**Background**

We supply toy and electronics chains, which reopen the price every year. They want a foldable camera quadcopter with prop guards for first-time pilots, who fly indoors and outside on calm, dry days. Beginners hit walls, land hard and grab the aircraft by its body. They also carry it about, so it must pack small.

**Goals**

- Fly for 0.16 h on one battery, drawing no more than 22 W on average.
- Send a live picture to a phone. The camera is aimed by hand from level to at least 40° down.
- Fold into a pouch of 170 × 140 × 70 mm, with the guards taken off and packed separately. Two fingers, at no more than 10 N on the arm's end, must fold it.
- Meet a flat wall with its guards before its blades, from any of the four sides.
- Let the user change the battery without tools.
- Stop all rotors with one button on the body, whatever the software is doing.

**Constraints**

- 60,000 a year.
- No more than 320 × 320 × 70 mm ready to fly, and 180 g.
- Survive a 40 g landing and a 20 N grip on the body.
- The battery is charged outside the aircraft on our present charger, which takes one 3.7 V pack through a keyed two-pole blade contact.
- Our present 2.4 GHz handset must control it.
- Cost ex works no more than US$16, with battery and without handset.
- The maker is a consumer-goods firm with its own assembly lines. It can call on toolmakers, die casters, press shops, plastics moulders, spring makers, turned-part shops, printers, platers, board assemblers, and makers of motors and cells.

---

Heights are from the ground, y points to the nose, and distances along an arm start at its fold axis.

**What flying, landing and packing ask**

I design for 145 g, a weight of 1.42 N. Full throttle should lift about 1.4 times that, or 0.5 N a rotor, and I size the structure for 0.7 N. A pod with its rotor in a 40 g landing presses with 8 N. A hand presses on the top with 20 N.

**Rotors that fit the battery and the pouch**

1. **Four 129 mm propellers on folding arms.** Fixed arms would have to fit two rotors into the pouch's 140 mm, so each would be under 70 mm. Ideal lifting power rises as diameter falls, here by 129/70 = 1.8 times, which breaks the 22 W limit. The rotors stand 140 mm apart across and 143 mm along, so the discs clear each other by 11 mm.

2. **Brushed motors with one gear stage.** Brushless motors could turn these propellers directly, but each needs a three-phase controller, and the US$16 aim speaks against that. A brushed motor needs one power transistor and a diode. The 8.5 × 20 mm coreless motor gives about 0.77 mN·m per ampere (3.7 V at 46,000 rpm). Hover needs an estimated 3.9 mN·m at 5,800 rpm. Driven directly that is 5.1 A, against the motor's 2.2 A. Through 48:11 teeth it is 0.89 mN·m at 25,300 rpm, or about 1.25 A with losses.

3. **One 1000 mAh cell.** Hover takes 5 A and the electronics and lamps 0.37 A, so 19.9 W. Over 0.16 h that is 3.2 Wh of the cell's 3.7 Wh.

**Arms that fold but hold in steady flight**

4. **Vertical fold axes.** Arms that fold downward would put the landing load on the catch: 8 N × 38.3 mm = 306 mN·m, as much as a finger-sized catch holds. About a vertical axis the shoulder's two plates carry it, and in steady flight the catch sees only the rotor's reaction of about 4 mN·m.

5. **Rear arms first, front arms onto them.** The rear arms swing 133° to the body and the front ones 115° to the rear pods. All rotors can then stay at one height. Folded pods clear each other by 0.8 mm.

6. **A sprung slider on a notched cam.** A friction joint would loosen with wear and would not press the arm against its stop. The spring presses with about 19 N at rest and 28 N as the nose climbs out of its notch. On 45° flanks at 4.95 mm that is 140 mN·m without friction. Friction on flanks and guides should bring it to about 300 mN·m, or 8 N at the pod. Each notch lies 0.35 mm past its stop, so the spring holds the arm against the stop.

7. **The arm is an ABS channel, 13 × 6.4 mm, open below.** Its walls keep their whole depth until 24 mm from the fold, and there the cover is only a tongue between them. I estimate yield at 27 N on the pod, and bruising of the bearing pad from 19 N.

8. **Leads run through the fold.** They pass inside the arm's 10.15 mm ring, round its post and behind a fence, away from the stops. A loop in the frame gives the 7 mm that folding draws.

**Keeping gears in mesh and rotors on**

9. **Motor socket and shaft tower are one moulding**, so the 8.9 mm gear centres do not depend on assembly. Three claws stop the motor under its pinion. The 2 mm steel shaft runs in two sintered bushes. Rotor lift passes through a collar, backed by an E-clip, to the lower bush.

10. **Propellers are keyed by flats 3.4 mm apart**, so their screws carry no torque. A snap-on cap hides each screw.

**Guards that come off**

11. **Each guard is two spokes and an arc on the outer side.** Full hoops would protect more, but they add mass and cost. The arc reaches 28.5° to either side, so at nose and tail too it leads the blades by 10 mm (146 − 136 mm from the middle). At 17.9° it would lead by only about 1 mm there, which a slight bend or tilt uses up. The guard slides into the pod and latches. It must come off before folding, because past about 37° it meets its neighbour. It is PP, which lets the latch tab flex.

**Body, battery and stop button**

12. **Three ABS shells.** The lower shell holds battery, camera and video board; the frame holds the flight board and the folds' cams; the top cover closes them. The frame and lower shell each form half of every shoulder, joined by one screw into the pivot post and one at the shoulder's root.

13. **The battery slides in from the tail.** A hatch below would cut the floor and add a part. Pinching a tongue and a shelf releases the pack. Its 15 A connector covers the 12.4 A drawn when all four motors reach their 3 A current limit.

14. **The button holds the controller in reset.** Resistors then shut off the motor transistors without any software. The button sits in the middle of the top, with its centre about 36 mm (100 − 64.5) outside all four blades' circles. On a tongue of the flight board toward the nose it would be only about 14 mm outside the front ones.

15. **The camera turns on two trunnions with squeezed O-rings**, which hold any angle without a screw. It drops into open slots, and the frame keeps it down.

16. **No seals.** Use is dry, so slots let the downwash cool the motors.

**Making**

- Shells, arms, covers, power button, camera housing and battery case: injection-moulded ABS, walls about 1 to 1.2 mm, drafted. At 60,000 a year the moulds pay.
- Arms: two hands, two of each. Arm covers and gear covers: one shape for all corners.
- Slider, main gear and collar: moulded acetal. Pinion: PA6. Lamp lens: PC. Guards and propellers: PP.
- Caps: moulded ABS, chrome plated.
- Rotor shaft: stainless wire, knurled, grooved and ground. Detent spring: coiled spring steel.
- Flight board: etched and populated FR-4. Foam pads: die-cut.
- Bought: motors, bushes, clips, O-rings, cell, camera, Wi-Fi board, lamps, connectors, switch, aerials and 42 thread-forming screws in two sizes.

**Assembly and service**

1. Build each arm: bushes, lamp, motor, then shaft and gear dropped into mesh, collar, clip, gear cover, slider, spring, leads and arm cover.
2. Put video board and camera into the lower shell. Set the arms on their spigots and lay the leads in their lanes.
3. Close with the frame; drive pivot and root screws.
4. Lift the plugs through the frame, fit the flight board and connect it.
5. Put on the top cover, with its button, and drive its screws from below.
6. Fit propellers by hand of rotation, then their screws, caps, guards and battery.

Each motor has its own plug, but changing one means lifting the frame off, because the leads run under it.

**Check against the brief**

- Flight time 0.16 h: to be tested; 3.2 of 3.7 Wh on paper at 145 g, but missed at 180 g and 24 W, with 3.9 Wh, which the cell does not hold. At 22 W it is 3.5 Wh, which leaves only 5% for ageing and losses at 6 A, so the cell must be chosen anew with the drive.
- Power 22 W: missed; 19.9 W estimated in hover at 145 g, but about 22 W at 159 g. The closed guards add to that: at 180 g it is at least 24 W (5 A × 180/145 and 0.37 A, at 3.7 V). Motors, gearing and propellers must be chosen anew together, to keep within 22 W and still lift 1.4 times the final weight.
- Live picture, 2.4 GHz handset: to be tested.
- Camera tilt 40°: met, 45°.
- Pouch: met, within 125 × 155 × 58 mm without guards and with the blades turned about 10° off lengthwise.
- Folding force 10 N: to be tested; 8 N estimated.
- Guards first at a wall: met at first touch when level, by 14 mm at the sides (149 − 135 mm from the middle) and 10 mm at nose and tail (146 − 136 mm). The arcs' ends are soft, though: I estimate that about 1.5 N on one bends it back by 10 mm. The closed guards below must keep the lead and be stiffer.
- Battery without tools: met, by pinching its tongue and shelf. But the ABS tongue bends by 0.9 mm as the pack goes in, a strain of about 1.9% (1.5 × 1.9 × 0.9/11.6²). That is too near yield for frequent changes, so it must become longer or thinner.
- Stop button: met by the circuit, which cuts all four motors; the rotors then coast, as there is no brake, and the button's centre is about 36 mm outside their blades' circles.
- Size: met, 298 × 292 × 61 mm. The closed guards' height, with bars above the blades, must still be checked against 70 mm.
- Mass 180 g: to be weighed. The parts may come to 159 g instead of 145 g, which would cut lift margin and flight time, and leave only 21 g for what the closed guards add.
- 40 g landing, 20 N grip: to be tested.
- Charger contact: to be tested on the present charger; the pack has a keyed two-pole blade socket at 3.7 V.
- US$16: not costed; this must be done before release, with the closed guards and the new drive. Brushed motors, shared covers and screws in two sizes serve it.

Weak spots still open: about 2.6 N sideways at a guard's end (300 mN·m over 114 mm) swings the arm out of its catch. So does a wall at nose or tail, with about 5.4 N on a guard (300 mN·m over 56 mm), and blades can then meet. The fold needs a lock that fingers release. A 1 m fall onto a hard floor may break an arm, which must be strengthened. Either hand of propeller fits any rotor, so assembly must sort them; they need marks, which the model lacks.

**Hands near open blades**

About 5 N on a guard's arc bends a spoke into the blade, and the guards do not keep fingers out. Each guard must close round its rotor after all, with bars above and below that stop a child's finger and stay off the blades when pushed. Its mass, its cost and its way past the propeller have to be worked out.

The model that follows has neither the closed guards nor the newly chosen drive yet. Both hold up its release, as do the cell, the battery latch, the costing and the weak spots above.

design.py (build123d, millimetres) builds the pieces and their assembly, and ends with product, the parts list, where each made piece names the folder of its shop programs. Part 1 of 3:

FILE: design.py
"""Folding camera quadcopter with propeller guards. The nose points to +y; the feet stand on z = 0."""
import functools
import math

from build123d import *


# ---- Layout
FOLD_X, FOLD_Y = 39.2, 49  # the fold axes
ARM_L, ARM_ANGLE = 38.3, 36
REAR_FOLD = 133  # to the stop, where the rear pods lie against the body
FRONT_FOLD = 115  # to the stop, where the front pods lie against the rear ones
CORNERS = {"front left": (-1, 1), "front right": (1, 1), "rear left": (-1, -1), "rear right": (1, -1)}
BLADE_HEADING = {"front left": 62, "front right": 121, "rear left": 130, "rear right": 51}
WALL, COVER_WALL, THIN, DRAFT, PLAY = 1.2, 1.1, 1.0, 1.0, 0.2
BODY_SCREW, SMALL_SCREW = (1.7, 6), (1.4, 5)  # thread-forming: diameter, length
BODY_PILOT, BODY_CLEAR, BODY_WELL, BODY_BOSS = 1.3, 1.9, 3.6, 4.0
SMALL_PILOT, SMALL_CLEAR, SMALL_WELL, SMALL_BOSS = 1.1, 1.6, 3.1, 3.3
BARB_LEAN = 15  # a latch's catching face leans back, so that its crest swings up clear of the edge that it catches

# ---- Body
SEAM_Z, DECK_Z = 25.5, 31  # lower seam, top of the shoulders
BELLY_Z = 4
BODY_ROWS = [  # y, half width, half width of the top facet, height of the crease, height of the crown
    (65, 15.3, 14.3, 33.0, 33.6), (58, 17.5, 14.6, 34.8, 35.6), (51, 19.8, 14.8, 36.3, 37.2), (43, 21.4, 15.0, 37.6, 38.6),
    (30, 21.4, 15.1, 39.0, 40.1), (10, 21.3, 15.3, 40.1, 41.3), (-15, 21.3, 15.3, 40.2, 41.5), (-30, 21.4, 15.0, 39.8, 41.1),
    (-42, 20.9, 14.4, 39.0, 40.2), (-49.3, 19.2, 13.2, 38.1, 39.2), (-54.2, 16.6, 10.8, 37.0, 37.9), (-57.2, 10.5, 6.3, 35.2, 35.8),
    (-58.4, 3.5, 2.0, 33.0, 33.2)]
NOSE_Y, TAIL_Y, CHEEK_Y = BODY_ROWS[0][0], BODY_ROWS[-1][0], 40
BELLY_ROWS = [(BELLY_Z, 1.3, 56), (18, 0.4, 62.5), (SEAM_Z - 1.2, -0.12, NOSE_Y), (SEAM_Z, -0.15, NOSE_Y)]  # z, inset from the plan, y of the chin
BILGE_R = 2.5
BELLY_FLOOR, FRAME_FLOOR = BELLY_Z + WALL, SEAM_Z + WALL
FEET, FOOT_D = [(sx * 12.5, y) for sx in (-1, 1) for y in (41, -38)], (5.0, 6.5)
BUTTON_Y, BUTTON_D, BUTTON_SLOT, NECK_W, NECK_L = 0, 7.0, 0.7, 2.8, 6.6  # in the middle, as far as can be from all four rotors
BUTTON_Z, BUTTON_TAB, BUTTON_GAP, BUTTON_PUSH, ANCHOR_Y, ANCHOR_D, ANCHOR_PEG = 39, 1.0, 0.3, 2.65, -14.5, 4.4, 2.0
COVER_SCREWS = [(sx * x, y) for sx in (-1, 1) for x, y in ((12.3, 49), (10, -47))]
DRIVER_HOLE = 4.4
LIP_X, LIP_L, LIP_H = 19.9, 44, 1.5  # lips that locate the three shells
VISOR_W, VISOR_Z, VISOR_DEPTH, VISOR_STUD = (13, 25), (28.2, 34), 0.25, 3  # the sunk panel in the nose, at its foot and its top
CHIN_X, CHIN_OUT, CHIN_H = 12.3, 0.8, 2  # the lips beside the camera
WELL_X, WELL_Y = (5.2, 16.5), (30, 44.5)  # openings in the frame's floor, where the plugs come up and the leads' slack lies
ROOF_X, SPRUE_Y, SPRUE_D = 4, 26, 1.8  # ribs that roof the battery bay, and the post that takes the frame's sprue

# ---- Shoulders and folds, in the coordinates of a fold: x along the open arm, -y the side that it folds to
SHOULDER_R, SHOULDER_LEAN, SHOULDER_L, SHOULDER_EDGE = 7.3, 2.7, 32, 1.5
SHOULDER_Z, GAP_Z0, GAP_Z1 = 20.4, 22.2, 29  # underside, and the gap in which the arm swings
HEEL_X, HEEL_GAP, STOP_Y = -4, 0.04, 5.4  # the open arm's heel stops on the end of the shoulder's outer wall
SHOULDER_ROOT = 21.8  # the shoulders are hollow outside this distance from the centre plane
PIVOT_D, PIVOT_SPLIT, PIVOT_SEAT = 4.2, 28, 29.3  # the post that ties the two plates together
ROOT_SCREW, ROOT_SEAT, ROOT_SPLIT = (-17.3, -1.5), 21.9, 23.2
JOURNAL, RING_BORE, SPIGOT_H = 10, 10.15, 0.7  # the arm's ring turns on the frame's cam and the lower shell's spigot
BEARING_D, BEARING_H = 14, 0.15  # a pad on each plate leaves the arm 0.1 of end play
FENCE_R, FENCE_T, FENCE_ARC = 4.55, 0.95, (22, 138)  # keeps the leads on the post, away from the stops
WINDOW_ARC, TOE_X = (144, 305), 2.3  # where the arm's skirt is open for the leads, and the apex of the funnel that leads to it
LANE_X, LANE_Y, LANE_W = -8.4, 3.3, 2  # the leads' lane through the shoulder

# ---- Detent, in the coordinates of a fold
CAM_D, CAM_Z = 9.9, 25.1
NOTCH_X, NOTCH_LEAD, NOTCH_EDGE = 3.2, 0.35, 0.7  # apex; each notch lies a little past its stop, so the spring holds the arm against it
NOSE_W, NOSE_FLAT = 3.2, 0.9
NOSE_X = NOTCH_X + NOTCH_LEAD + NOSE_FLAT / 2
SLIDER_W, SLIDER_X, SLIDER_END, SLIDER_PLAY, FOOT_X = 5.3, 6.7, 12, 0.1, 5.5
SLIDER_DROP, SLIDER_LIFT = 0.3, 1.2  # its travel each way; without the cam its shoulders keep it in the arm
SPRING_X, SPRING_Z, SPRING_D, SPRING_WIRE, SPRING_COILS, SPRING_FREE, SPRING_L = 8.5, 25.7, 3.4, 0.6, 6, 9.3, 7.4
HOUSING_X0, HOUSING_X1, HOUSING_Y = 9.2, SPRING_X + SPRING_L + THIN, 3.75

# ---- Arm and pod
ARM_W, ARM_WALL, ARM_DRAFT, ARM_BEVEL, BEVEL_X = 13, 1.15, 1.5, 1.1, 3
ARM_Z0, ARM_SEAM, ARM_Z1 = GAP_Z0 + PLAY, 25, GAP_Z1 - PLAY
ARM_ROOF, ARM_FLOOR, ARM_INSIDE = ARM_Z1 - THIN, ARM_Z0 + THIN, ARM_W / 2 - ARM_WALL
SCARF_X, SCARF_PLAY, TONGUE_X = (24, 27.6), 0.1, 5.3  # up to the scarf the arm's walls have its whole depth, and the cover is a tongue between them
POD_R, CUP_R, CUP_Z = 12.3, 10.5, 11.3
CUP_FLOOR = CUP_Z + THIN
CUP_SCREWS, CUP_SEAT, CUP_SPLIT = [(ARM_L - 1.2, s * 5.3) for s in (-1, 1)], CUP_Z + 1.3, CUP_Z + 2.5
DOME_SCREW_Y, DOME_SEAT, STUD_D = 9.4, 27.2, 1.2  # the gear cover is screwed on from inside the pod
DOME_SCREWS = [(ARM_L, s * DOME_SCREW_Y) for s in (-1, 1)]
DOME_R, DOME_EAVE, DOME_RING, DOME_Z = 12, 36, (6.6, 39.2), 40.4
LOBE_X, LOBE_R, LOBE_Z = -9.7, 5.9, 38.4
DOME_SLOT_W, DOME_SLOT_R, DOME_SLOT_END = 4.2, 4.4, -11.3
VENT_AT, VENT_D = (ARM_L - 4.3, 7.7), 3  # the downwash passes from the gear cover through these into the cup
BLISTER_Z, BLISTER_W = 9.1, 4.2  # room for the motor's leads to turn
LAMP_X, LAMP_Z, LAMP_T, LENS_D, LENS_FLANGE = 19.2, 24.6, 0.6, 3, 4.2
RAIL_X, RAIL_Y, GROOVE_TOP = 23.8, 4.4, 26.6  # rails carry the walls on into the motor's socket
MOTOR_LEAD, LAMP_LEAD, LEAD_GRIP, GRIP_X = 0.8, 0.6, 1.5, 14  # two beads in the arm's groove pinch the leads

# ---- Rotor drive
MODULE, PINION_TEETH, GEAR_TEETH, SHIFT, BACKLASH = 0.3, 11, 48, 0.35, 0.05
PINION_THINNING, GEAR_THINNING = 0.01, 0.04  # the mesh runs with its centres 0.1 off either way
RATIO = GEAR_TEETH / PINION_TEETH
CENTRES = MODULE * (PINION_TEETH + GEAR_TEETH) / 2 + BACKLASH
MOTOR_X = ARM_L - CENTRES
MOTOR_D, MOTOR_L, MOTOR_SHAFT, MOTOR_OUT, MOTOR_FACE = 8.5, 20, 1.0, 5, 33.2
SOCKET_D, SOCKET_Z = 10.5, 23.9
CLAW_ANGLES, CLAW_W, CLAW_LIP = (75, 180, 285), 1.8, 0.8  # three claws centre the motor under its pinion, and it stops on their lips
CUSHION_Z, RING_CORD = 19.8, 1
TOWER_D, TOWER_Z0, TOWER_Z1 = 6.2, 19, MOTOR_FACE
BUSH_BORE, BUSH_L, BUSH_FLANGE, BUSH_T = 2, 3, 5, 0.6
LOWER_BUSH_D, UPPER_BUSH_D = 4, 3.5  # stepped, so that one pin forms both seats
PRESS, CEMENT = 0.08, 0.06  # on the diameter: interference of ribs and knurls, and play for cement
SHAFT_D, JOURNAL_D, SHAFT_L, KNURL_L, SHAFT_Z, SHAFT_CHAMFER = 2.0, 1.96, 26, 7, 15, 0.25
COLLAR_D, COLLAR_H, END_PLAY = 4.2, 1.2, 0.3
COLLAR_Z = TOWER_Z0 - BUSH_T - END_PLAY - COLLAR_H
GROOVE_D, GROOVE_W, CLIP_D, CLIP_T = 1.5, 0.45, 4, 0.4  # E-clip DIN 6799, 1.5
GROOVE_Z = COLLAR_Z - GROOVE_W - SHAFT_Z  # from the shaft's lower end
GEAR_Z, GEAR_LIFT, GEAR_FACE, GEAR_RIM_R, GEAR_HUB_D = TOWER_Z1 + BUSH_T, 0.2, 2.5, 5.7, 5.0
PINION_Z, PINION_H, TOOTH_LEAD_IN = MOTOR_FACE + 1, 3, 0.4  # the scar of the pinion's gate clears the motor's bearing
KEY_D, KEY_FLATS, KEY_H = 4.2, 3.4, 7.5  # the spigot with two flats that drives the propeller

# ---- Propeller and cap
PROP_Z, PROP_HUB_D, PROP_HUB_H, PROP_WEB = 41.5, 8.4, 9.1, 1.2
BLADE_Z = 6.8  # over the hub's underside
BLADE_ROWS = [  # radius, width in plan, blade angle, thickness, lift over the root
    (2.5, 6.2, 20, 2.0, 0), (6, 8.5, 21, 1.8, 0.2), (10, 11.1, 22, 1.55, 0.7), (15, 13.9, 22, 1.35, 1.2), (21, 15.6, 21, 1.25, 1.5), (30, 14.8, 19, 1.15, 1.6),
    (45, 12.2, 16, 1.05, 1.7), (59.5, 9.8, 13.5, 1.0, 1.8), (63.1, 8.6, 13, 1.0, 1.8), (64.5, 5.8, 13, 1.0, 1.8)]
BLADE_EDGE, CAMBER = 0.78, 0.045  # blunt edges
CAP_D, CAP_H = 8.6, 6.8
CAP_SEAT_D, CAP_SEAT_H, NIB_Z, NIB_R, NIB_DEPTH = 6.4, 3, 1.9, 0.5, 0.2  # three nibs in the cap drop into a groove
FINGER_BORE, FINGER_SLIT, PRY_W, PRY_H = 4.5, 1, 3, 0.7  # the seat is four fingers, and a nail prises the cap off with about 30 N

# ---- Guard, about the rotor axis: x outward along the arm
GUARD_APEX, SPOKE_ANGLE, BOW_ANGLE = -21.1, 16.5, 28.5  # the spokes point at the apex; the bow's ends lead the blades by 10 at nose and tail
SPOKE_W, SPOKE_H = 2.5, 3.8
SPOKE_START, SPOKE_KNEE, SPOKE_BEND, SPOKE_RISE, SPOKE_END_Z = (33, 27.3), (75, 29.3), 19.5, 86.5, 60.3  # distance from the apex, z
BOW_R, BOW_T, BOW_Z0, BOW_Z1, BOW_EDGE = 93.7, 3.1, 58.3, 60.8, 1.1
PRONG_X, PRONG_Y0, PRONG_Y1, PRONG_Z0, PRONG_Z1 = 3.3, 3.7, 7.0, ARM_SEAM + 0.1, ARM_ROOF - 0.1
TAB_W, TAB_T, TAB_ROOT, TAB_END, TAB_PUSH = 5.4, 2, 4.8, 19.5, 10
BARB_X, BARB_H, BARB_W = 11, 0.8, 3.0
GUIDE_Y, GUIDE_H = PRONG_Y0 + THIN, 0.8  # a rib under each prong lets the guard in only the right way up
GUARD_OFF = 180

# ---- Camera, about its tilt axis
CAMERA_Y, CAMERA_Z = 54.2, 18
TILT_RANGE = 45
CAMERA_W, CAMERA_H, CAMERA_R, CAMERA_NOSE, CAMERA_BACK = 13.6, 12, 3, 11.2, 1.6
WINDOW_D, BARREL_D = 7.6, 6
TRUNNION_D, TRUNNION_L, CHEEK_X, CHEEK_T = 3, 2.8, 7.6, 1.3
FLEX_W, FLEX_T, FLEX_SLOT = 7.6, 0.3, (8.4, 1.6)  # the plug of the flat cable, the cable, and the slot that both pass
NICHE_Y = CAMERA_Y - (CAMERA_BACK + CAMERA_H / 2) * math.sin(math.radians(TILT_RANGE))  # the wall that ends the tilt

# ---- Battery
PACK_W, PACK_Y0, PACK_Y1, PACK_CORNER_Y = 33, TAIL_Y + 0.3, 16, TAIL_Y + 6
PACK_Z0, PACK_SEAM, PACK_Z1 = BELLY_FLOOR + 0.1, 16.3, 17.3
BAY_X, BAY_TOP = PACK_W / 2 + 0.3, PACK_Z1 + PLAY
PACK_SCREWS, PACK_SEAT, PACK_SPLIT = [(sx * x, y) for sx in (-1, 1) for x, y in ((11.9, 11.4), (11, -48.6))], 16, 15
CELL_W, CELL_L, CELL_T, CELL_BOARD, CELL_Y, CELL_PAD_T = 30, 50, 8.2, 4, -41.5, 1
CELL_PAD, PAD_R = (24, 36), 1
LATCH_W, LATCH_T, LATCH_ROOT, LATCH_END, LATCH_PUSH = 10, 1.9, -45, TAIL_Y - 7, 6
LATCH_BARB_Y, LATCH_BARB_H = TAIL_Y + 1.5, 1.1
SHELF_Z, SHELF_T, BULKHEAD_Y = 12.6, 1.5, CELL_Y - 0.5  # a pinch on tongue and shelf frees the pack and draws it out
POWER_W, POWER_L, POWER_H, POWER_EAR, POLE_X = 9, 5, 6, 12, 2.4  # two-pole blade connector
POWER_Z, POST_D, POST_HOLE = PACK_SEAM - POWER_H, 1.4, 1.6

# ---- Boards
BOARD_W, BOARD_L, BOARD_T, BOARD_Z, BOARD_R = 35, 62, 1.0, 28, 1.5
BOARD_TOP = BOARD_Z + BOARD_T
BOARD_PILOT_Z = BOARD_TOP - SMALL_SCREW[1] - 0.8
BOARD_HOLES, BOARD_HOLE_D = [(sx * 14.7, sy * 20.5) for sx, sy in CORNERS.values()], 1.7
# Sockets: x, y, and the turn that points the leads' side, -y of the socket, fore or aft
MOTOR_SOCKETS = {c: (sx * 7, sy * 25.6, 90 + sy * 90) for c, (sx, sy) in CORNERS.items()}
LAMP_SOCKETS = {c: (sx * 14.75, sy * 27.3, 90 + sy * 90) for c, (sx, sy) in CORNERS.items()}
VIDEO_SOCKET = (12.8, 7.8, 180)
LOCK_W, LOCK_Y, LOCK_H, LOCK_PITCH = 8, (-4.2, 2.6), 2, 2  # Molex Pico-Lock, two poles
PLUG_ENDS, PLUG_L, PLUG_H, PLUG_PITCH = 3, 4.5, 1.6, 1.2  # Molex Pico-EZmate
SUPPLY_Y, AERIAL_AT, BAROMETER_AT = PACK_Y1 + POWER_L / 2, (0, -22), (-11, 2)
BAROMETER_PAD, BAROMETER_PAD_Z = (5, 4), BOARD_TOP + 0.6  # the sensor is 0.95 high
SWITCH_W, SWITCH_H, SWITCH_BODY_H, SWITCH_KNOB, SWITCH_TRAVEL = 6, 4.3, 3.5, 3.5, 0.25
VIDEO_W, VIDEO_L, VIDEO_T, VIDEO_Y, VIDEO_Z = 22, 20, 0.8, 35, 10
AERIAL_L, VIDEO_AERIAL_AT = 26, (-10, VIDEO_Y + 8.5)
VIDEO_HOLES = [(-8.5, VIDEO_Y - 3), (8.5, VIDEO_Y - 3)]
FLEX_Y, FLEX_Z = VIDEO_Y + 5, VIDEO_Z + VIDEO_T + 0.2  # the camera's board-to-board plug, pressed in from above

LOW = (Align.CENTER, Align.CENTER, Align.MIN)
CUT = Mode.SUBTRACT


# ================================================================ features and curves
def rise(length, angle=DRAFT):
    return abs(length) * math.tan(math.radians(angle))


def polar(radius, angle):
    return radius * math.cos(math.radians(angle)), radius * math.sin(math.radians(angle))


def rounds(points, z0, z1, d0, d1=None, mode=Mode.ADD):
    """Bosses or holes along z at the points: d0 across at z0, d1 at z1."""
    d1 = d1 or d0
    if z1 < z0:
        z0, z1, d0, d1 = z1, z0, d1, d0
    with Locations(*[(x, y, z0) for x, y in points]):
        if d0 == d1:
            Cylinder(d0 / 2, z1 - z0, align=LOW, mode=mode)
        else:
            Cone(d0 / 2, d1 / 2, z1 - z0, align=LOW, mode=mode)


def bosses(points, root, tip, d):
    """Drafted bosses that grow from z = root to z = tip, where they are d across."""
    rounds(points, root, tip, d + 2 * rise(tip - root, 0.7), d)


def pilots(points, mouth, floor, d):
    """Cored holes for thread-forming screws, d across half-way down."""
    taper = rise(floor - mouth, 0.65)
    rounds(points, mouth, floor, d + taper, d - taper, mode=CUT)


def ribbed_seat(at, z0, z1, d):
    """A seat, drafted toward z0 below, for a bought part d across. Six straight ribs crush to grip it, whatever the moulding's scatter."""
    rounds([at], z0, z1, d + 0.04 + 2 * rise(z1 - z0, 0.6), d + 0.04, mode=CUT)
    with Locations((*at, z0)):
        with PolarLocations((d - PRESS) / 2 + 0.3, 6, 30):
            Cylinder(0.3, z1 - z0, align=LOW)


def wedge(x0, x1, y0, y1, root, tip, draft=0.7):
    """A block that is x0..x1 by y0..y1 at z = tip and widens by its draft toward z = root."""
    grow = rise(tip - root, draft)
    ends = [Wire.make_polygon([(x0 - g, y0 - g, z), (x1 + g, y0 - g, z), (x1 + g, y1 + g, z), (x0 - g, y1 + g, z)]) for z, g in ((root, grow), (tip, 0))]
    return Solid.make_loft(ends, ruled=True) if draft else Solid.make_box(x1 - x0, y1 - y0, abs(tip - root), Plane((x0, y0, min(root, tip))))


def rib(x0, x1, y0, y1, root, tip, draft=0.7, mode=Mode.ADD):
    add(wedge(*sorted((x0, x1)), *sorted((y0, y1)), root, tip, draft), mode=mode)


def block(x0, x1, y0, y1, z0, z1, mode=Mode.ADD):
    rib(x0, x1, y0, y1, z0, z1, 0, mode)


def drafted(sketch, z, angle, mode=Mode.ADD):
    """Extrudes a level sketch up or down to height z, narrowing by the draft angle."""
    face = sketch.face()
    height = z - face.center().Z
    add(Solid.extrude_taper(face if face.normal_at().Z * height > 0 else -face, (0, 0, height), angle), mode=mode)


def even(rows, count):
    """Rows at even steps along their first two columns, on curves that never overshoot the given rows."""
    steps = [math.hypot(b[0] - a[0], b[1] - a[1]) for a, b in zip(rows, rows[1:])]
    rates = [[(v - u) / h for u, v in zip(a, b)] for a, b, h in zip(rows, rows[1:], steps)]
    slopes = [rates[0], *([2 * p * q / (p + q) if p * q > 0 else 0 for p, q in zip(a, b)] for a, b in zip(rates, rates[1:])), rates[-1]]
    out = []
    for i in range(count):
        s, k = i * sum(steps) / (count - 1), 0
        while k < len(steps) - 1 and s > steps[k]:
            s, k = s - steps[k], k + 1
        t, h = s / steps[k], steps[k]
        out.append([(1 + 2 * t) * (1 - t) ** 2 * a + t * (1 - t) ** 2 * h * p + t * t * (3 - 2 * t) * b + t * t * (t - 1) * h * q
                    for a, b, p, q in zip(rows[k], rows[k + 1], slopes[k], slopes[k + 1])])
    return out


def body_rows(inset):
    """The body's rows with the plan drawn in by inset all round."""
    rows, out = even(BODY_ROWS, 30), []
    for k, (y, half, *rest) in enumerate(rows):
        before, after = rows[max(k - 1, 0)], rows[min(k + 1, len(rows) - 1)]
        along = Vector(after[1] - before[1], after[0] - before[0]).normalized()
        if y > 0:
            out.append((y * (1 - inset / NOSE_Y), half + inset / along.Y, *rest))
        else:
            out.append((y - inset * along.X, half + inset * along.Y, *rest))
    return out


def plan(z, inset, nose=NOSE_Y):
    """The body's outline at height z, drawn in by inset, with its nose pulled back to y = nose."""
    pull = (nose - CHEEK_Y) / (NOSE_Y - CHEEK_Y)
    side = [Vector(half, min(y, CHEEK_Y + (y - CHEEK_Y) * pull), z) for y, half, *_ in body_rows(inset)]
    points = side + [Vector(-p.X, p.Y, z) for p in reversed(side)]
    return Wire([Edge.make_spline(points, parameters=list(range(len(points)))), Edge.make_line(points[-1], points[0])])


def hull(*rows):
    """A solid through plans, each given as (z, inset) or (z, inset, nose)."""
    return Solid.make_loft([plan(*row) for row in rows], ruled=True)


def crown_z(y):
    rows = even(BODY_ROWS, 200)
    return min(rows, key=lambda row: abs(row[0] - y))[4]


def on_shoulders(front, rear=None):
    """Four copies of a shape that is drawn in the coordinates of a fold; the rear pair may have its own."""
    place = Pos(FOLD_X, FOLD_Y) * Rot(0, 0, ARM_ANGLE)
    right = front.moved(place), (rear or front).moved(place).mirror(Plane.XZ)
    return [copy for side in right for copy in (side, side.mirror(Plane.YZ))]


def at_folds(x=0, y=0):
    """The four places of a point that is given in the coordinates of a fold."""
    p = Vector(x, y).rotate(Axis.Z, ARM_ANGLE) + Vector(FOLD_X, FOLD_Y)
    return [(sx * p.X, sy * p.Y) for sx, sy in CORNERS.values()]


# ================================================================ body
@functools.cache
def canopy(wall=0.0):
    """The top cover's outer body, or with a wall the room under it: a crowned facet between two convex flanks."""
    sections = []
    for y, half, facet, crease, crown in body_rows(wall * 1.1):
        base, half, facet = DECK_Z - bool(wall), half + 0.35 * bool(wall), facet - 0.5 * wall
        foot, edge, top = Vector(half, y, base), Vector(facet, y, crease - 0.95 * wall), Vector(0, y, crown - wall)
        belly = (foot + edge) / 2 + Vector(edge.Z - foot.Z, 0, foot.X - edge.X) * 0.07
        left = lambda p: Vector(-p.X, p.Y, p.Z)
        sections.append(Wire([Edge.make_three_point_arc(foot, belly, edge), Edge.make_three_point_arc(edge, top, left(edge)),
                              Edge.make_three_point_arc(left(edge), left(belly), left(foot)), Edge.make_line(left(foot), foot)]))
    return Solid.make_loft(sections)


def keyhole(z, gap, neck):
    with BuildSketch(Plane.XY.offset(z)) as outline:
        with Locations((0, BUTTON_Y)):
            Circle(BUTTON_D / 2 + gap)
            Rectangle(NECK_W + 2 * gap, neck, align=(Align.CENTER, Align.MAX))
    return outline.sketch


def visor():
    """The sunk panel in the nose. It widens upward, and its stud runs down to the panel's foot, so both leave the mould."""
    (foot, top), (z0, z1) = VISOR_W, VISOR_Z
    with BuildPart() as panel:
        with BuildSketch(Plane.XZ.offset(VISOR_DEPTH - NOSE_Y)):
            Polygon((-foot / 2, z0), (foot / 2, z0), (top / 2, z1), (-top / 2, z1), align=None)
            with Locations((0, DECK_Z + 0.3)):
                Circle(VISOR_STUD / 2, mode=CUT)
                Rectangle(VISOR_STUD, DECK_Z, align=(Align.CENTER, Align.MAX), mode=CUT)
        extrude(amount=-1)
    return panel.part


def make_top_cover():
    with BuildPart() as cover:
        add(canopy())
        add(visor(), mode=CUT)
        add(canopy(COVER_WALL), mode=CUT)
        for x, y in COVER_SCREWS:
            with BuildPart(mode=Mode.PRIVATE) as boss:
                bosses([(x, y)], crown_z(y), FRAME_FLOOR, BODY_BOSS)
                add(canopy(COVER_WALL / 2).fuse(wedge(-20, 20, TAIL_Y, NOSE_Y, SEAM_Z, DECK_Z, 0)), mode=Mode.INTERSECT)
            add(boss.part)
        pilots(COVER_SCREWS, FRAME_FLOOR, FRAME_FLOOR + 7.5, BODY_PILOT)
        # Window of the power button, and the peg that its tab is cemented on
        extrude(keyhole(DECK_Z + 3, BUTTON_SLOT, NECK_L), 10, mode=CUT)
        rounds([(0, ANCHOR_Y)], BUTTON_Z + BUTTON_TAB, crown_z(ANCHOR_Y) - 0.5, ANCHOR_D - 1)
        rounds([(0, ANCHOR_Y)], BUTTON_Z - 1, BUTTON_Z + BUTTON_TAB, ANCHOR_PEG)
        rounds([(0, ANCHOR_Y)], BUTTON_Z - 1.3, BUTTON_Z - 1, ANCHOR_PEG - 0.5, ANCHOR_PEG)
        # A hollow boss carries the foam over the barometer
        side, pad_top = BAROMETER_PAD[0], BAROMETER_PAD_Z + BAROMETER_PAD[1]
        with BuildPart(mode=Mode.PRIVATE) as boss:
            bosses([BAROMETER_AT], crown_z(0), pad_top, side)
            pilots([BAROMETER_AT], pad_top, crown_z(0), side - 2 * THIN)
            add(canopy(COVER_WALL / 2), mode=Mode.INTERSECT)
        add(boss.part)
    return cover.part


def make_power_button():
    slope = (crown_z(BUTTON_Y + 3) - crown_z(BUTTON_Y - 5)) / 8
    face = Plane((0, BUTTON_Y, crown_z(BUTTON_Y) - 0.05), x_dir=(1, 0, 0), z_dir=(0, -slope, 1))
    with BuildPart() as button:
        extrude(keyhole(BUTTON_Z, 0, NECK_L - 0.1), 4)
        split(bisect_by=face, keep=Keep.BOTTOM)
        with BuildSketch(face.offset(-0.25)):  # a sunk ring and bar that the finger finds
            Circle(2.5)
            Circle(1.7, mode=CUT)
            Rectangle(2.6, 3, align=(Align.CENTER, Align.MAX), mode=CUT)
            with Locations((0, -1.1)):
                Rectangle(0.8, 3.2)
        extrude(amount=1, dir=(0, 0, 1), mode=CUT)
        # Under the cover: the tab that flexes, its eye, and the stem over the switch
        block(-NECK_W / 2, NECK_W / 2, ANCHOR_Y, BUTTON_Y - BUTTON_D / 2, BUTTON_Z, BUTTON_Z + BUTTON_TAB)
        rounds([(0, ANCHOR_Y)], BUTTON_Z - 1, BUTTON_Z + BUTTON_TAB, ANCHOR_D)
        rounds([(0, ANCHOR_Y)], BUTTON_Z - 1, BUTTON_Z + BUTTON_TAB, ANCHOR_PEG + CEMENT, mode=CUT)
        bosses([(0, BUTTON_Y)], BUTTON_Z, BOARD_TOP + SWITCH_H + BUTTON_GAP, 1.8)
    return button.part


def shoulder(z_face, edge_r):
    """Half of a shoulder, from the seam to its flat face."""
    with BuildPart() as half:
        for z in (SEAM_Z, z_face):
            inset = rise(z - SEAM_Z)
            with BuildSketch(Plane.XY.offset(z)):
                with BuildLine():
                    x, y = polar(SHOULDER_R - inset, 90 - SHOULDER_LEAN)
                    root = y + rise(SHOULDER_L + x, SHOULDER_LEAN)
                    ThreePointArc((x, -y), (SHOULDER_R - inset, 0), (x, y))
                    Polyline((x, y), (-SHOULDER_L, root), (-SHOULDER_L, -root), (x, -y))
                make_face()
        loft(ruled=True)
        face = half.faces().sort_by(Axis.Z)[-1 if z_face > SEAM_Z else 0]
        fillet(face.edges().sort_by(Axis.X)[1:], edge_r)
    return half.part


def swing_room(z_plate, fold):
    """The room in a shoulder for the arm and its leads, from the seam to a plate. Its ends are the fold's two stops."""
    inner = lambda x: SHOULDER_R - WALL + rise(x, SHOULDER_LEAN)
    side, along = Vector(polar(ARM_W / 2, -fold - 90)), Vector(polar(1, -fold))
    stop = lambda y: tuple(side + along * ((y - side.Y) / along.Y))[:2]
    heel = HEEL_X - HEEL_GAP
    corners = [(-SHOULDER_L - 4, inner(-SHOULDER_L - 4)), (heel - 4, inner(heel - 4)), (heel - 2, STOP_Y), (heel, STOP_Y), (heel, 10), (10, 10), (10, -12),
               stop(-12), stop(-inner(-12)), (-SHOULDER_L - 4, -inner(-SHOULDER_L - 4))]
    points, ends = [Vector(c) for c in corners], []
    for z in (SEAM_Z, z_plate):
        inward = [(b - a).normalized().rotate(Axis.Z, -90) for a, b in zip(points, points[1:] + points[:1])]
        mitres = [(m + n) / (1 + m.dot(n)) for m, n in zip(inward[-1:] + inward, inward)]
        ends.append(Wire.make_polygon([p + m * rise(z - SEAM_Z, 0.6) + Vector(0, 0, z) for p, m in zip(points, mitres)]))
    return Solid.make_loft(ends, ruled=True)


@functools.cache
def shoulder_gaps(z_plate):
    """The four swing rooms, as far as they lie outside the body's wall."""
    way = math.copysign(1, z_plate - SEAM_Z)
    body = wedge(-SHOULDER_ROOT, SHOULDER_ROOT, -80, 80, SEAM_Z + 20 * way, SEAM_Z - way)
    return [room - body for room in on_shoulders(swing_room(z_plate, FRONT_FOLD), swing_room(z_plate, REAR_FOLD))]


@functools.cache
def frame_room():
    return hull((FRAME_FLOOR, WALL + 0.1), (DECK_Z + 1, WALL))


def cam(fold):
    """It hangs from the upper plate into the arm's ring, with a notch for the open and one for the folded arm."""
    with BuildPart() as boss:
        with BuildSketch(Plane.XY.offset(CAM_Z)) as outline:
            Circle(CAM_D / 2)
            for turn, lead in ((0, NOTCH_LEAD), (-fold, -NOTCH_LEAD)):
                with Locations(Rot(0, 0, turn) * Pos(NOTCH_X, lead)):
                    Polygon((0, 0), (3, -3), (3, 3), align=None, mode=CUT)
            corners = outline.vertices().sort_by_distance((0, 0, 0))
            fillet(corners[:2], NOTCH_EDGE / 2)
            fillet([v for v in corners[2:] if v.X > -CAM_D / 2 + PLAY], NOTCH_EDGE)
        extrude(amount=PIVOT_SPLIT - CAM_Z)
        chamfer(boss.edges().group_by(Axis.Z)[0], 0.3)
        rounds([(0, 0)], PIVOT_SPLIT, GAP_Z1, JOURNAL)
        rounds([(0, 0)], GAP_Z1 - BEARING_H, GAP_Z1, BEARING_D)
        rounds([(0, 0)], CAM_Z, PIVOT_SPLIT, PIVOT_D + 0.3, PIVOT_D + 0.1, mode=CUT)
    return boss.part


def make_frame():
    with BuildPart() as frame:
        add(hull((SEAM_Z, -0.15), (DECK_Z, 0)))
        add(visor(), mode=CUT)
        add(on_shoulders(shoulder(DECK_Z, SHOULDER_EDGE)))
        add(frame_room(), mode=CUT)
        rib(-VISOR_W[1] / 2, VISOR_W[1] / 2, NOSE_Y - WALL - VISOR_DEPTH, NOSE_Y - THIN, FRAME_FLOOR, DECK_Z)  # backs the sunk panel
        add(shoulder_gaps(GAP_Z1), mode=CUT)
        # Folds: the cam, its sunk screw, and the boss of the root screw
        add(on_shoulders(cam(FRONT_FOLD), cam(REAR_FOLD)))
        rounds(at_folds(), PIVOT_SEAT, DECK_Z, BODY_WELL, mode=CUT)
        rounds(at_folds(), PIVOT_SPLIT, PIVOT_SEAT, BODY_CLEAR, mode=CUT)
        bosses(at_folds(*ROOT_SCREW), GAP_Z1, ROOT_SPLIT, BODY_BOSS)
        pilots(at_folds(*ROOT_SCREW), ROOT_SPLIT, GAP_Z1, BODY_PILOT)
        # The skirt closes the tail above the battery, and its latch catches behind it
        with BuildPart(mode=Mode.PRIVATE) as skirt:
            add(hull((BAY_TOP, 0.3), (SEAM_Z, -0.05)))
            add(hull((BAY_TOP - 1, 1.33), (SEAM_Z + 1, 1.5)), mode=CUT)
            rib(-BAY_X + 0.3, BAY_X - 0.3, TAIL_Y - 2, -45, SEAM_Z, BAY_TOP, mode=Mode.INTERSECT)
        add(skirt.part)
        for s in (-1, 1):
            rib(s * (ROOF_X - 0.5), s * (ROOF_X + 0.5), TAIL_Y + 1, PACK_Y1 - 6, SEAM_Z, BAY_TOP, 0.6)  # roof of the battery bay, unbroken from its mouth
            block(s * (LIP_X - THIN), s * LIP_X, -LIP_L / 2, LIP_L / 2, SEAM_Z - LIP_H, SEAM_Z)
            for y in (-LIP_L / 2, LIP_L / 2):
                rib(s * 17.9, s * 19.4, y - 0.65, y + 0.65, FRAME_FLOOR, DECK_Z + 1)  # guides of the top cover
                block(s * 19, s * 20.6, y - 0.5, y + 0.5, FRAME_FLOOR, DECK_Z - 1.4)
            rib(s * (CHEEK_X + 0.1), s * (CHEEK_X + CHEEK_T), CAMERA_Y - 1.4, CAMERA_Y + 1.4, SEAM_Z, CAMERA_Z + TRUNNION_D / 2 + 0.1)  # keeps a trunnion down
        block(-4, 4, NOSE_Y - 3, NOSE_Y - 1.8, CAMERA_Z + CAMERA_H / 2 - rise(NOSE_Y - 3 - CAMERA_Y - CAMERA_BACK), SEAM_Z)  # stop of the level camera
        bosses([(0, SPRUE_Y)], SEAM_Z, BAY_TOP, SPRUE_D)
        # Posts of the flight board, one of them under its switch; the wells, a window for the bay connector, and two for air
        rounds([(0, BUTTON_Y)], FRAME_FLOOR, BOARD_Z, 2.5)
        rounds(BOARD_HOLES, FRAME_FLOOR, BOARD_Z, SMALL_BOSS + 0.3)
        bosses(BOARD_HOLES, SEAM_Z, BOARD_PILOT_Z - THIN, SMALL_BOSS)
        pilots(BOARD_HOLES, BOARD_Z, BOARD_PILOT_Z, SMALL_PILOT)
        rounds(COVER_SCREWS, SEAM_Z, FRAME_FLOOR, BODY_CLEAR, mode=CUT)
        with BuildSketch(Plane.XY.offset(SEAM_Z)):
            with GridLocations(sum(WELL_X), sum(WELL_Y), 2, 2):
                RectangleRounded(WELL_X[1] - WELL_X[0], WELL_Y[1] - WELL_Y[0], 1.5)
            with Locations((0, PACK_Y1 + 0.5)):
                RectangleRounded(POWER_EAR + 2, 2 * POWER_L + 1, 1)
            with Locations((0, -6)):
                with GridLocations(sum(WELL_X), 0, 2, 1):
                    RectangleRounded(WELL_X[1] - WELL_X[0] - 2, 16, 3)
        extrude(amount=WALL, mode=CUT)
    return frame.part


@functools.cache
def belly(wall=0.0):
    """The lower shell's outer body, or with a wall the room in it."""
    (z0, inset0, chin0), *middle, (z1, inset1, chin1) = BELLY_ROWS
    with BuildPart() as body:
        add(hull((z0 + wall, inset0 + wall, chin0), *[(z, inset + wall, chin - wall / 5) for z, inset, chin in middle],
                 (z1 + 0.5 * bool(wall), inset1 + wall, chin1)))
        fillet(body.faces().sort_by(Axis.Z)[0].edges().filter_by(GeomType.BSPLINE), BILGE_R - wall)
    return body.part


def bay_mouth():
    return wedge(-BAY_X, BAY_X, TAIL_Y - 5, -42, SEAM_Z + 1, BELLY_FLOOR, 0.6)


def camera_notch():
    return wedge(-CHEEK_X, CHEEK_X, NICHE_Y, NOSE_Y + 5, 0, SEAM_Z + 1, 0.5)


def camera_slots():
    r = TRUNNION_D / 2 + 0.1
    with BuildPart() as slots:
        rib(-CHEEK_X - 2, CHEEK_X + 2, CAMERA_Y - r, CAMERA_Y + r, SEAM_Z + 1, CAMERA_Z)
        with Locations((0, CAMERA_Y, CAMERA_Z)):
            Cylinder(r, 2 * CHEEK_X + 4, rotation=(0, 90, 0))
        rib(-FLEX_SLOT[0] / 2, FLEX_SLOT[0] / 2, NICHE_Y - 2, NICHE_Y + 1, SEAM_Z + 1, CAMERA_Z - 2)
    return slots.part


def pivot():
    """What stands on a lower plate: pad, spigot and post, the fence round the leads, and the bank whose slot is their lane."""
    spigot_z, (start, end) = GAP_Z0 + SPIGOT_H, FENCE_ARC
    with BuildPart() as boss:
        bosses([(0, 0)], spigot_z, PIVOT_SPLIT, PIVOT_D)
        chamfer(boss.edges().group_by(Axis.Z)[-1], 0.3)
        rounds([(0, 0)], GAP_Z0, GAP_Z0 + BEARING_H, BEARING_D)
        rounds([(0, 0)], GAP_Z0, spigot_z, JOURNAL + 0.1)
        with BuildSketch(Plane.XY.offset(spigot_z)):
            SlotArc(CenterArc((0, 0), FENCE_R, start, end - start, mode=Mode.PRIVATE), FENCE_T)
        extrude(amount=ARM_SEAM - 0.1 - spigot_z, dir=(0, 0, 1))
        rib(LANE_X - 16, LANE_X, LANE_Y - LANE_W / 2 - THIN, LANE_Y + LANE_W / 2 + THIN, GAP_Z0, SEAM_Z)
    return boss.part


def lanes():
    return on_shoulders(wedge(LANE_X - 17, LANE_X + 1, LANE_Y - LANE_W / 2, LANE_Y + LANE_W / 2, SEAM_Z + 1, GAP_Z0))


def make_lower_shell():
    with BuildPart() as shell:
        add(belly())
        add(on_shoulders(shoulder(SHOULDER_Z, 0.8)))
        rib(-CHIN_X, CHIN_X, NOSE_Y - 1, NOSE_Y + CHIN_OUT, SEAM_Z, SEAM_Z - CHIN_H, 2)
        add(shoulder_gaps(GAP_Z0), mode=CUT)
        add(on_shoulders(pivot()))
        add(belly(WALL), mode=CUT)
        add(lanes(), mode=CUT)
        add(bay_mouth(), mode=CUT)
        # Folds: the pivot screw's pilot, and the root screw
        pilots(at_folds(), PIVOT_SPLIT, GAP_Z0, BODY_PILOT)
        rounds(at_folds(*ROOT_SCREW), GAP_Z0, ROOT_SPLIT, BODY_WELL + 2 * THIN)
        rounds(at_folds(*ROOT_SCREW), SHOULDER_Z, ROOT_SEAT, BODY_WELL, mode=CUT)
        rounds(at_folds(*ROOT_SCREW), ROOT_SEAT, ROOT_SPLIT, BODY_CLEAR, mode=CUT)
        # Camera niche, with a slot in each cheek for a trunnion and one in its back for the flat cable
        with BuildPart(mode=Mode.PRIVATE) as niche:
            rib(-CHEEK_X - CHEEK_T, CHEEK_X + CHEEK_T, NICHE_Y - WALL, NOSE_Y + 2, BELLY_Z, SEAM_Z, 0.5)
            add(belly(WALL / 2), mode=Mode.INTERSECT)
        add(niche.part)
        add(camera_notch(), mode=CUT)
        add(camera_slots(), mode=CUT)
        # Battery bay: side guides, and two slotted posts that take the push and pull on its connector
        for s in (-1, 1):
            for y in (-41, -26, -8, 12):
                with BuildPart(mode=Mode.PRIVATE) as guide:
                    rib(s * (BAY_X + 0.15), s * 22, y - 0.55, y + 0.55, BELLY_Z, BAY_TOP, 0.6)
                    add(belly(WALL / 2), mode=Mode.INTERSECT)
                add(guide.part)
            rib(s * (POWER_W / 2 + 0.25), s * (POWER_EAR / 2 + 1.3), PACK_Y1 + 0.1, PACK_Y1 + 3.6, BELLY_FLOOR, PACK_SEAM, 0.5)
            rib(s * POWER_EAR / 2, s * (POWER_EAR / 2 + WALL), PACK_Y1 + 3, PACK_Y1 + 8, BELLY_FLOOR, PACK_SEAM - 2, 0.6)  # takes a battery that is slammed home
        rib(-POWER_EAR / 2 - 0.1, POWER_EAR / 2 + 0.1, PACK_Y1 + 1.2, PACK_Y1 + 2.4, PACK_SEAM + 1, POWER_Z - 0.3, 0.5, mode=CUT)
        # Posts of the video board, hollow feet, vents, and holes for the driver that reaches the top cover's screws
        bosses(VIDEO_HOLES, BELLY_FLOOR, VIDEO_Z, SMALL_BOSS)
        pilots(VIDEO_HOLES, VIDEO_Z, BELLY_FLOOR, SMALL_PILOT)
        rounds(FEET, 0, BELLY_Z, *FOOT_D)
        fillet(shell.edges().group_by(Axis.Z)[0], 1)
        rounds(FEET, WALL, BELLY_FLOOR, FOOT_D[0] - 2.1, FOOT_D[1] - 2.1, mode=CUT)
        rounds(COVER_SCREWS, BELLY_Z, BELLY_FLOOR + 1, DRIVER_HOLE, mode=CUT)
        with BuildSketch(Plane.XY.offset(BELLY_Z)):
            with Locations((0, VIDEO_Y)):
                with GridLocations(0, 3.2, 1, 6):
                    SlotOverall(10, 1.5)
            with Locations((0, -12)):
                with GridLocations(11, 3.2, 2, 7):
                    SlotOverall(8, 1.5)
        extrude(amount=WALL, mode=CUT)
    return shell.part


# ================================================================ arm, in the coordinates of its fold
def arm_plan(inset, start):
    """Beam and pod at the arm's seam."""
    with BuildSketch(Plane.XY.offset(ARM_SEAM)) as outline:
        with Locations((start, 0)):
            Rectangle(ARM_L - start, ARM_W - 2 * inset, align=(Align.MIN, Align.CENTER))
        with Locations((ARM_L, 0)):
            Circle(POD_R - inset)
    return outline.sketch


def guard_mouth():
    return wedge(ARM_L + 4, ARM_L + POD_R + 2, -PRONG_Y1 - 0.15, PRONG_Y1 + 0.15, ARM_SEAM, ARM_ROOF, 0)


def scarf(z0, play=0.0):
    """The room, from z0 up to the seam, in which the arm's walls take the place of the cover's."""
    start, end = (x + play for x in SCARF_X)
    with BuildPart() as room:
        with BuildSketch(Plane.XZ):
            Polygon((-ARM_W, ARM_SEAM), (-ARM_W, z0), (start, z0), (start, ARM_FLOOR + PLAY), (end, ARM_SEAM), align=None)
        extrude(amount=ARM_W, both=True)
    return room.part


def funnel(z, apex, start, end, half):
    """A strip along the arm, from start to end, whose corners at the fold are cut off at 45 degrees toward the apex."""
    with BuildSketch(Plane.XY.offset(z)) as outline:
        Polygon((start, apex - start), (apex + half, -half), (end, -half), (end, half), (apex + half, half), (start, start - apex), align=None)
    return outline.sketch


def beam():
    """The solid beam with its ring and heel."""
    half = ARM_W / 2
    with BuildSketch(Plane.XY.offset(ARM_SEAM)) as outline:
        Circle(half)
        Polygon((HEEL_X, 0), (0, -half), (ARM_L, -half), (ARM_L, half), (HEEL_X, half), align=None)
    with BuildPart() as body:
        drafted(outline.sketch, ARM_Z0, DRAFT)
        add(scarf(ARM_Z0), mode=Mode.INTERSECT)
        drafted(outline.sketch, ARM_Z1, DRAFT)
        with BuildSketch(Plane.YZ.offset(BEVEL_X)):
            Polygon((half - ARM_BEVEL, ARM_Z1), (half, ARM_Z1 - ARM_BEVEL), (half, ARM_Z1), align=None)
            mirror(about=Plane.YZ)
        extrude(amount=ARM_L, dir=(1, 0, 0), mode=CUT)
    return body.part

@functools.cache
def make_arm():
    """It folds clockwise."""
    pod, motor = [(ARM_L, 0)], [(MOTOR_X, 0)]
    with BuildPart() as arm:
        add(beam())
        rounds(pod, ARM_SEAM, ARM_Z1, 2 * POD_R, 2 * (POD_R - rise(ARM_Z1 - ARM_SEAM, ARM_DRAFT)))
        drafted(arm_plan(ARM_WALL, HOUSING_X1), ARM_ROOF, ARM_DRAFT, mode=CUT)
        add(guard_mouth(), mode=CUT)
        # Below the seam the leads cross from the groove on the folding side to the post, and leave by the window in the skirt
        extrude(funnel(ARM_Z0, TOE_X, TOE_X + 1, SCARF_X[1], ARM_INSIDE), ARM_SEAM - ARM_Z0, dir=(0, 0, 1), mode=CUT)
        with BuildSketch(Plane.XY.offset(ARM_Z0)):
            Polygon((0, 0), *[polar(ARM_W, a) for a in (WINDOW_ARC[0], sum(WINDOW_ARC) / 2, WINDOW_ARC[1])], align=None)
        extrude(amount=ARM_SEAM - ARM_Z0, dir=(0, 0, 1), mode=CUT)
        rounds([(0, 0)], ARM_Z0, ARM_Z1, RING_BORE + 0.14, RING_BORE, mode=CUT)
        rounds([(0, 0)], ARM_Z1 - 0.25, ARM_Z1, RING_BORE - 0.1, RING_BORE + 0.5, mode=CUT)
        # Housing of the detent's slider and spring, with a groove on each side and the lamp's rib behind it
        block(HOUSING_X0, HOUSING_X1, -HOUSING_Y, HOUSING_Y, ARM_FLOOR, ARM_SEAM)
        for width, start, end in ((NOSE_W, NOSE_X, SLIDER_X), (SLIDER_W, SLIDER_X - SLIDER_DROP, SLIDER_END + SLIDER_LIFT), (SPRING_D, SLIDER_END, SPRING_X + SPRING_L)):
            rib(start, end, -width / 2 - SLIDER_PLAY, width / 2 + SLIDER_PLAY, ARM_FLOOR, ARM_ROOF, 0.55, mode=CUT)
        rib(HOUSING_X1 - 0.5, LAMP_X + 1.5, -0.7, 0.7, ARM_ROOF, LAMP_Z + LAMP_T)
        for s in (-1, 1):
            rib(HOUSING_X0, RAIL_X, s * HOUSING_Y, s * ARM_INSIDE, ARM_Z0, GROOVE_TOP, 0.6, mode=CUT)
            block(HOUSING_X1 - 0.5, RAIL_X, s * RAIL_Y, s * (ARM_INSIDE + 0.1), GROOVE_TOP, ARM_ROOF)  # backs the bevel
            rib(RAIL_X, MOTOR_X - 0.5, s * RAIL_Y, s * (ARM_W / 2 - THIN - 0.12), ARM_ROOF, SOCKET_Z)
            rib(RAIL_X, MOTOR_X + 2, s * (RAIL_Y + 0.2), s * (ARM_W / 2 - THIN), ARM_ROOF, ARM_SEAM)
            rounds([(GRIP_X, s * (LEAD_GRIP + 0.8) / 2 - (HOUSING_Y + ARM_INSIDE) / 2)], ARM_FLOOR + PLAY, GROOVE_TOP, 0.8)
        # Motor socket and bearing tower; the web between them backs the motor's cushion
        bosses(motor, ARM_ROOF, SOCKET_Z, SOCKET_D)
        with BuildPart(mode=Mode.PRIVATE) as claw:
            rib(MOTOR_D / 2 - CLAW_LIP, SOCKET_D / 2 - 0.05, -CLAW_W / 2, CLAW_W / 2, ARM_Z1, MOTOR_FACE + THIN)
            rounds([(0, 0)], ARM_Z1, MOTOR_FACE, MOTOR_D - PRESS, mode=CUT)
        add([claw.part.moved(Pos(MOTOR_X, 0) * Rot(0, 0, angle)) for angle in CLAW_ANGLES])
        bosses(pod, ARM_ROOF, TOWER_Z0, TOWER_D)
        bosses(pod, ARM_Z1, TOWER_Z1, TOWER_D)
        rib(MOTOR_X + MOTOR_D / 2 + 0.8 * RING_CORD, ARM_L - 2, -1.5, 1.5, ARM_ROOF, TOWER_Z0)
        bosses(CUP_SCREWS, ARM_ROOF, CUP_SPLIT, SMALL_BOSS)
        rib(ARM_L - 1.9, ARM_L + 0.1, -4.6, 4.6, ARM_ROOF, TOWER_Z0)
        pilots(CUP_SCREWS, CUP_SPLIT, CUP_SPLIT + 6, SMALL_PILOT)
        ribbed_seat(*motor, SOCKET_Z, ARM_Z1, MOTOR_D)
        rounds(motor, SOCKET_Z, SOCKET_Z + 0.3, MOTOR_D + 0.35, MOTOR_D - 2 * PRESS, mode=CUT)
        seat = BUSH_L - BUSH_T + 0.3
        rounds(pod, TOWER_Z0 + seat, TOWER_Z1 - seat, LOWER_BUSH_D - 0.15, UPPER_BUSH_D + 0.15, mode=CUT)
        for z, way, d in ((TOWER_Z0, 1, LOWER_BUSH_D), (TOWER_Z1, -1, UPPER_BUSH_D)):
            ribbed_seat(*pod, *sorted((z, z + way * seat)), d)
            rounds(pod, z, z + way * 0.3, d + 0.35, d - 2 * PRESS, mode=CUT)
        # Seats of the gear cover's screws, studs that centre it, vents, and the window that the guard's barb catches in
        for s in (-1, 1):
            block(ARM_L - 1.8, ARM_L + 1.8, s * (DOME_SCREW_Y - 1.8), s * (POD_R - 0.7), DOME_SEAT, ARM_ROOF)
            rounds([(VENT_AT[0], s * VENT_AT[1])], ARM_ROOF, ARM_Z1, VENT_D, mode=CUT)
        rounds(DOME_SCREWS, DOME_SEAT, ARM_Z1, SMALL_CLEAR, mode=CUT)
        with Locations((ARM_L, 0, ARM_Z1)):
            with PolarLocations(DOME_R - COVER_WALL - STUD_D / 2 - 0.1, 4, 45):
                Cone(STUD_D / 2, STUD_D / 2 - 0.15, 1, align=LOW)
        block(ARM_L + BARB_X - 2.6, ARM_L + BARB_X + 0.1, -BARB_W / 2 - 0.2, BARB_W / 2 + 0.2, ARM_ROOF, ARM_Z1, mode=CUT)
    return arm.part


def make_mirrored_arm():
    """It folds anticlockwise."""
    return mirror(make_arm(), about=Plane.XZ)


def make_detent_slider():
    """A fork round the spring. Its nose lies in the cam's notch, above the leads, and its foot runs on the arm cover."""
    half, flank, top = SLIDER_W / 2, (NOSE_W - NOSE_FLAT) / 2, ARM_ROOF - SLIDER_PLAY
    with BuildPart() as slider:
        with BuildSketch(Plane.XY.offset(CAM_Z)):
            Polygon((NOSE_X, 0), (SLIDER_END, 0), (SLIDER_END, half), (SLIDER_X, half), (SLIDER_X, NOSE_W / 2), (NOSE_X + flank, NOSE_W / 2), (NOSE_X, NOSE_FLAT / 2), align=None)
            mirror(about=Plane.XZ)
        extrude(amount=top - CAM_Z, dir=(0, 0, 1))
        with BuildSketch(Plane.XZ):  # lead-in for the cam
            Polygon((NOSE_X, top - 0.7), (NOSE_X + 0.7, top), (NOSE_X, top), align=None)
        extrude(amount=half, both=True, mode=CUT)
        extrude(funnel(CAM_Z, FOOT_X, FOOT_X + 0.5, SLIDER_END, half), CAM_Z - ARM_FLOOR - SLIDER_PLAY, dir=(0, 0, -1))
        block(SPRING_X, SLIDER_END, -SPRING_D / 2 - SLIDER_PLAY, SPRING_D / 2 + SLIDER_PLAY, ARM_FLOOR, top, mode=CUT)
    return slider.part


def make_detent_spring():
    with BuildPart() as spring:
        Cylinder(SPRING_D / 2, SPRING_L, align=LOW)
        Hole(SPRING_D / 2 - SPRING_WIRE)
    return spring.part


def motor_lobe(z, radius, tip):
    """Egg-shaped outline round the motor, with room for its leads toward the fold."""
    tip_r = radius - 3
    tip_x = tip + tip_r
    angle = 90 + math.degrees(math.asin((radius - tip_r) / (MOTOR_X - tip_x)))
    big, small = Vector(polar(radius, angle)) + Vector(MOTOR_X, 0, z), Vector(polar(tip_r, angle)) + Vector(tip_x, 0, z)
    flip = lambda p: Vector(p.X, -p.Y, z)
    return Wire([Edge.make_three_point_arc(flip(big), (MOTOR_X + radius, 0, z), big), Edge.make_line(big, small),
                 Edge.make_three_point_arc(small, (tip, 0, z), flip(small)), Edge.make_line(flip(small), flip(big))])


def cup(wall=0.0):
    """The cup under the pod, or with a wall the room in it."""
    z0, z1 = CUP_Z + wall, ARM_Z0 + 1.3 * wall
    with BuildPart() as cone:
        rounds([(ARM_L, 0)], z0, z1, 2 * (CUP_R - wall), 2 * (POD_R - 0.3 - 0.85 * wall))
        fillet(cone.edges().group_by(Axis.Z)[0], 1.6 - wall)
    with BuildPart() as lobe:
        add(Solid.make_loft([motor_lobe(z0, 5.4 - wall, MOTOR_X - 7.3 + wall), motor_lobe(z1, 6.38 - wall, MOTOR_X - 8.2 + wall)], ruled=True))
        fillet(lobe.edges().group_by(Axis.Z)[0], 1.5 - wall)
    with BuildPart() as blister:
        with BuildSketch(Plane.XY.offset(BLISTER_Z + wall)) as floor:
            with Locations((MOTOR_X - 2.5, 0)):
                SlotOverall(2 * (BLISTER_W - wall), BLISTER_W - 2 * wall)
        drafted(floor.sketch, CUP_FLOOR + 0.7, -6)
        fillet(blister.edges().group_by(Axis.Z)[0], 1.5 - wall)
    return cone.part + lobe.part + blister.part


def rim_notch():
    """In the cup's rim, for the guard's ribs and its tab to dip into."""
    return wedge(ARM_L + 8, ARM_L + POD_R + 2, -GUIDE_Y - PLAY, GUIDE_Y + PLAY, ARM_SEAM - GUIDE_H, ARM_SEAM, 0)


def make_arm_cover():
    with BuildPart() as cover:
        drafted(arm_plan(0, TONGUE_X), ARM_Z0, DRAFT)
        add(scarf(ARM_Z0, SCARF_PLAY), mode=CUT)
        extrude(funnel(ARM_Z0, TOE_X + PLAY, TONGUE_X, SCARF_X[0] + THIN, ARM_INSIDE - 0.1), THIN, dir=(0, 0, 1))
        add(cup())
        drafted(arm_plan(THIN, 0), ARM_FLOOR, DRAFT, mode=CUT)
        add(cup(THIN), mode=CUT)
        add(rim_notch(), mode=CUT)
        rounds([(LAMP_X, 0)], ARM_Z0, ARM_FLOOR, LENS_D + CEMENT, mode=CUT)
        # In the cup: ledges under the motor, sunk screws, ribs under the guard's prongs, vents
        for s in (-1, 1):
            block(MOTOR_X - 1.5, MOTOR_X + 2, s * 2.8, s * 4.7, CUP_FLOOR - 0.2, MOTOR_FACE - MOTOR_L - PLAY)
        rounds(CUP_SCREWS, CUP_FLOOR, CUP_SPLIT, SMALL_WELL + 2 * THIN)
        rounds(CUP_SCREWS, CUP_Z, CUP_SEAT, SMALL_WELL, mode=CUT)
        rounds(CUP_SCREWS, CUP_SEAT, CUP_SPLIT, SMALL_CLEAR, mode=CUT)
        with BuildPart(mode=Mode.PRIVATE) as ribs:
            for s in (-1, 1):
                rib(ARM_L + PRONG_X, ARM_L + POD_R, s * (GUIDE_Y + PLAY), s * (GUIDE_Y + PLAY + 0.9), CUP_Z, ARM_SEAM, 0.6)
            rounds([(ARM_L, 0)], CUP_Z + 0.5, ARM_SEAM, 2 * CUP_R - 1.4, 2 * POD_R - 0.7, mode=Mode.INTERSECT)
        add(ribs.part)
        with BuildSketch(Plane.XY.offset(CUP_Z)):
            with Locations((ARM_L - 2.6, 0)):
                SlotOverall(6, 3.2)
            with Locations((ARM_L + 4.8, 0)):
                with GridLocations(0, 2.9, 1, 3):
                    SlotOverall(6.4, 1.8)
        extrude(amount=THIN, mode=CUT)
    return cover.part


def dome(wall=0.0):
    """The gear cover's outer body about the rotor axis, or with a wall the room under it."""
    ring_r, ring_z = DOME_RING
    eave = (DOME_R - 0.3 - wall, DOME_EAVE - 0.4 * wall)
    with BuildPart() as body:
        with BuildSketch(Plane.XZ):
            with BuildLine():
                Polyline((0, DOME_Z - wall), (0, ARM_Z1), (DOME_R - wall, ARM_Z1), eave)
                RadiusArc(eave, (ring_r - 0.3 * wall, ring_z - wall), -8)
                Polyline((ring_r - 0.3 * wall, ring_z - wall), (ring_r - 0.4 - 0.3 * wall, ring_z + 0.5 - wall), (4.2, DOME_Z - wall), (0, DOME_Z - wall))
            make_face()
        revolve(axis=Axis.Z)
    with BuildPart() as lobe:
        rounds([(LOBE_X, 0)], ARM_Z1, LOBE_Z - wall, 2 * (LOBE_R - wall), 2 * (LOBE_R - 0.4 - wall))
        fillet(lobe.edges().group_by(Axis.Z)[-1], 2.6 - wall)
    return body.part + lobe.part


def dome_slots():
    """Two slots on the arm's axis that let the downwash in: one out through the eave, one over the pinion."""
    with BuildPart() as slots:
        with BuildSketch(Plane.XY.offset(DOME_EAVE - 0.5)):
            for start, end in ((DOME_SLOT_R, DOME_R + DOME_SLOT_W), (DOME_SLOT_END, -DOME_SLOT_R)):
                with Locations(((start + end) / 2, 0)):
                    SlotOverall(end - start, DOME_SLOT_W)
        extrude(amount=DOME_Z - DOME_EAVE + 1)
    return slots.part


def make_gear_cover():
    with BuildPart() as cover:
        add(dome())
        add(dome(COVER_WALL), mode=CUT)
        with BuildPart(mode=Mode.PRIVATE) as ribs:
            for s in (-1, 1):
                rib(-1.5, 1.5, s * (DOME_SCREW_Y - 1.5), s * DOME_R, DOME_Z, ARM_Z1)
            add(dome(COVER_WALL / 2), mode=Mode.INTERSECT)
        add(ribs.part)
        pilots([(0, y) for _, y in DOME_SCREWS], ARM_Z1, DOME_SEAT + SMALL_SCREW[1] + 1, SMALL_PILOT)
        rounds([(0, 0)], DOME_EAVE, DOME_Z, GEAR_HUB_D + 1, mode=CUT)
        add(dome_slots(), mode=CUT)
    return cover.part


def make_lens():
    with BuildPart() as lens:
        Cylinder(LENS_FLANGE / 2, THIN, align=LOW)
        rounds([(0, 0)], 0, -THIN - 0.5, LENS_D)
        fillet(lens.edges().group_by(Axis.Z)[0], 0.5)
        rounds([(0, 0)], THIN, 0.2, 2.3, 2.2, mode=CUT)  # the lamp shines into this pocket
    return lens.part


# ================================================================ rotor drive
def tooth_outline(teeth, shift, thinning):
    """An involute spur gear of 20 degrees, with a tooth on +x."""
    pressure, pitch = math.radians(20), MODULE * teeth / 2
    base, tip, root = pitch * math.cos(pressure), pitch + MODULE * (1 + shift), pitch - MODULE * (1.25 - shift)
    involute = lambda a: math.tan(a) - a
    at_pitch = (MODULE * (math.pi / 2 + 2 * shift * math.tan(pressure)) - thinning) / (2 * pitch)
    half = lambda r: math.degrees(at_pitch + involute(pressure) - involute(math.acos(min(1, base / r))))
    start, step = max(base, root), 360 / teeth
    radii = (start, (2 * start + tip) / 3, tip)
    with BuildSketch() as outline:
        with BuildLine():
            for turn in (k * step for k in range(teeth)):
                for s in (-1, 1):
                    ThreePointArc(*[polar(r, turn + s * half(r)) for r in radii])
                    if start > root:
                        Line(polar(root, turn + s * half(start)), polar(start, turn + s * half(start)))
                Line(polar(tip, turn - half(tip)), polar(tip, turn + half(tip)))
                Line(polar(root, turn + half(start)), polar(root, turn + step - half(start)))
        make_face()
    return outline.sketch


def lead_in(teeth, shift, z, way):
    """What is bevelled off the teeth's ends at height z, so that they find the other gear's gaps. way points into the gear."""
    tip = MODULE * (teeth / 2 + 1 + shift) + 0.1
    with BuildPart() as bevel:
        with BuildSketch(Plane.XZ):
            Polygon((tip - 2 * MODULE, z), (tip, z), (tip, z + way * TOOTH_LEAD_IN), align=None)
        revolve(axis=Axis.Z)
    return bevel.part
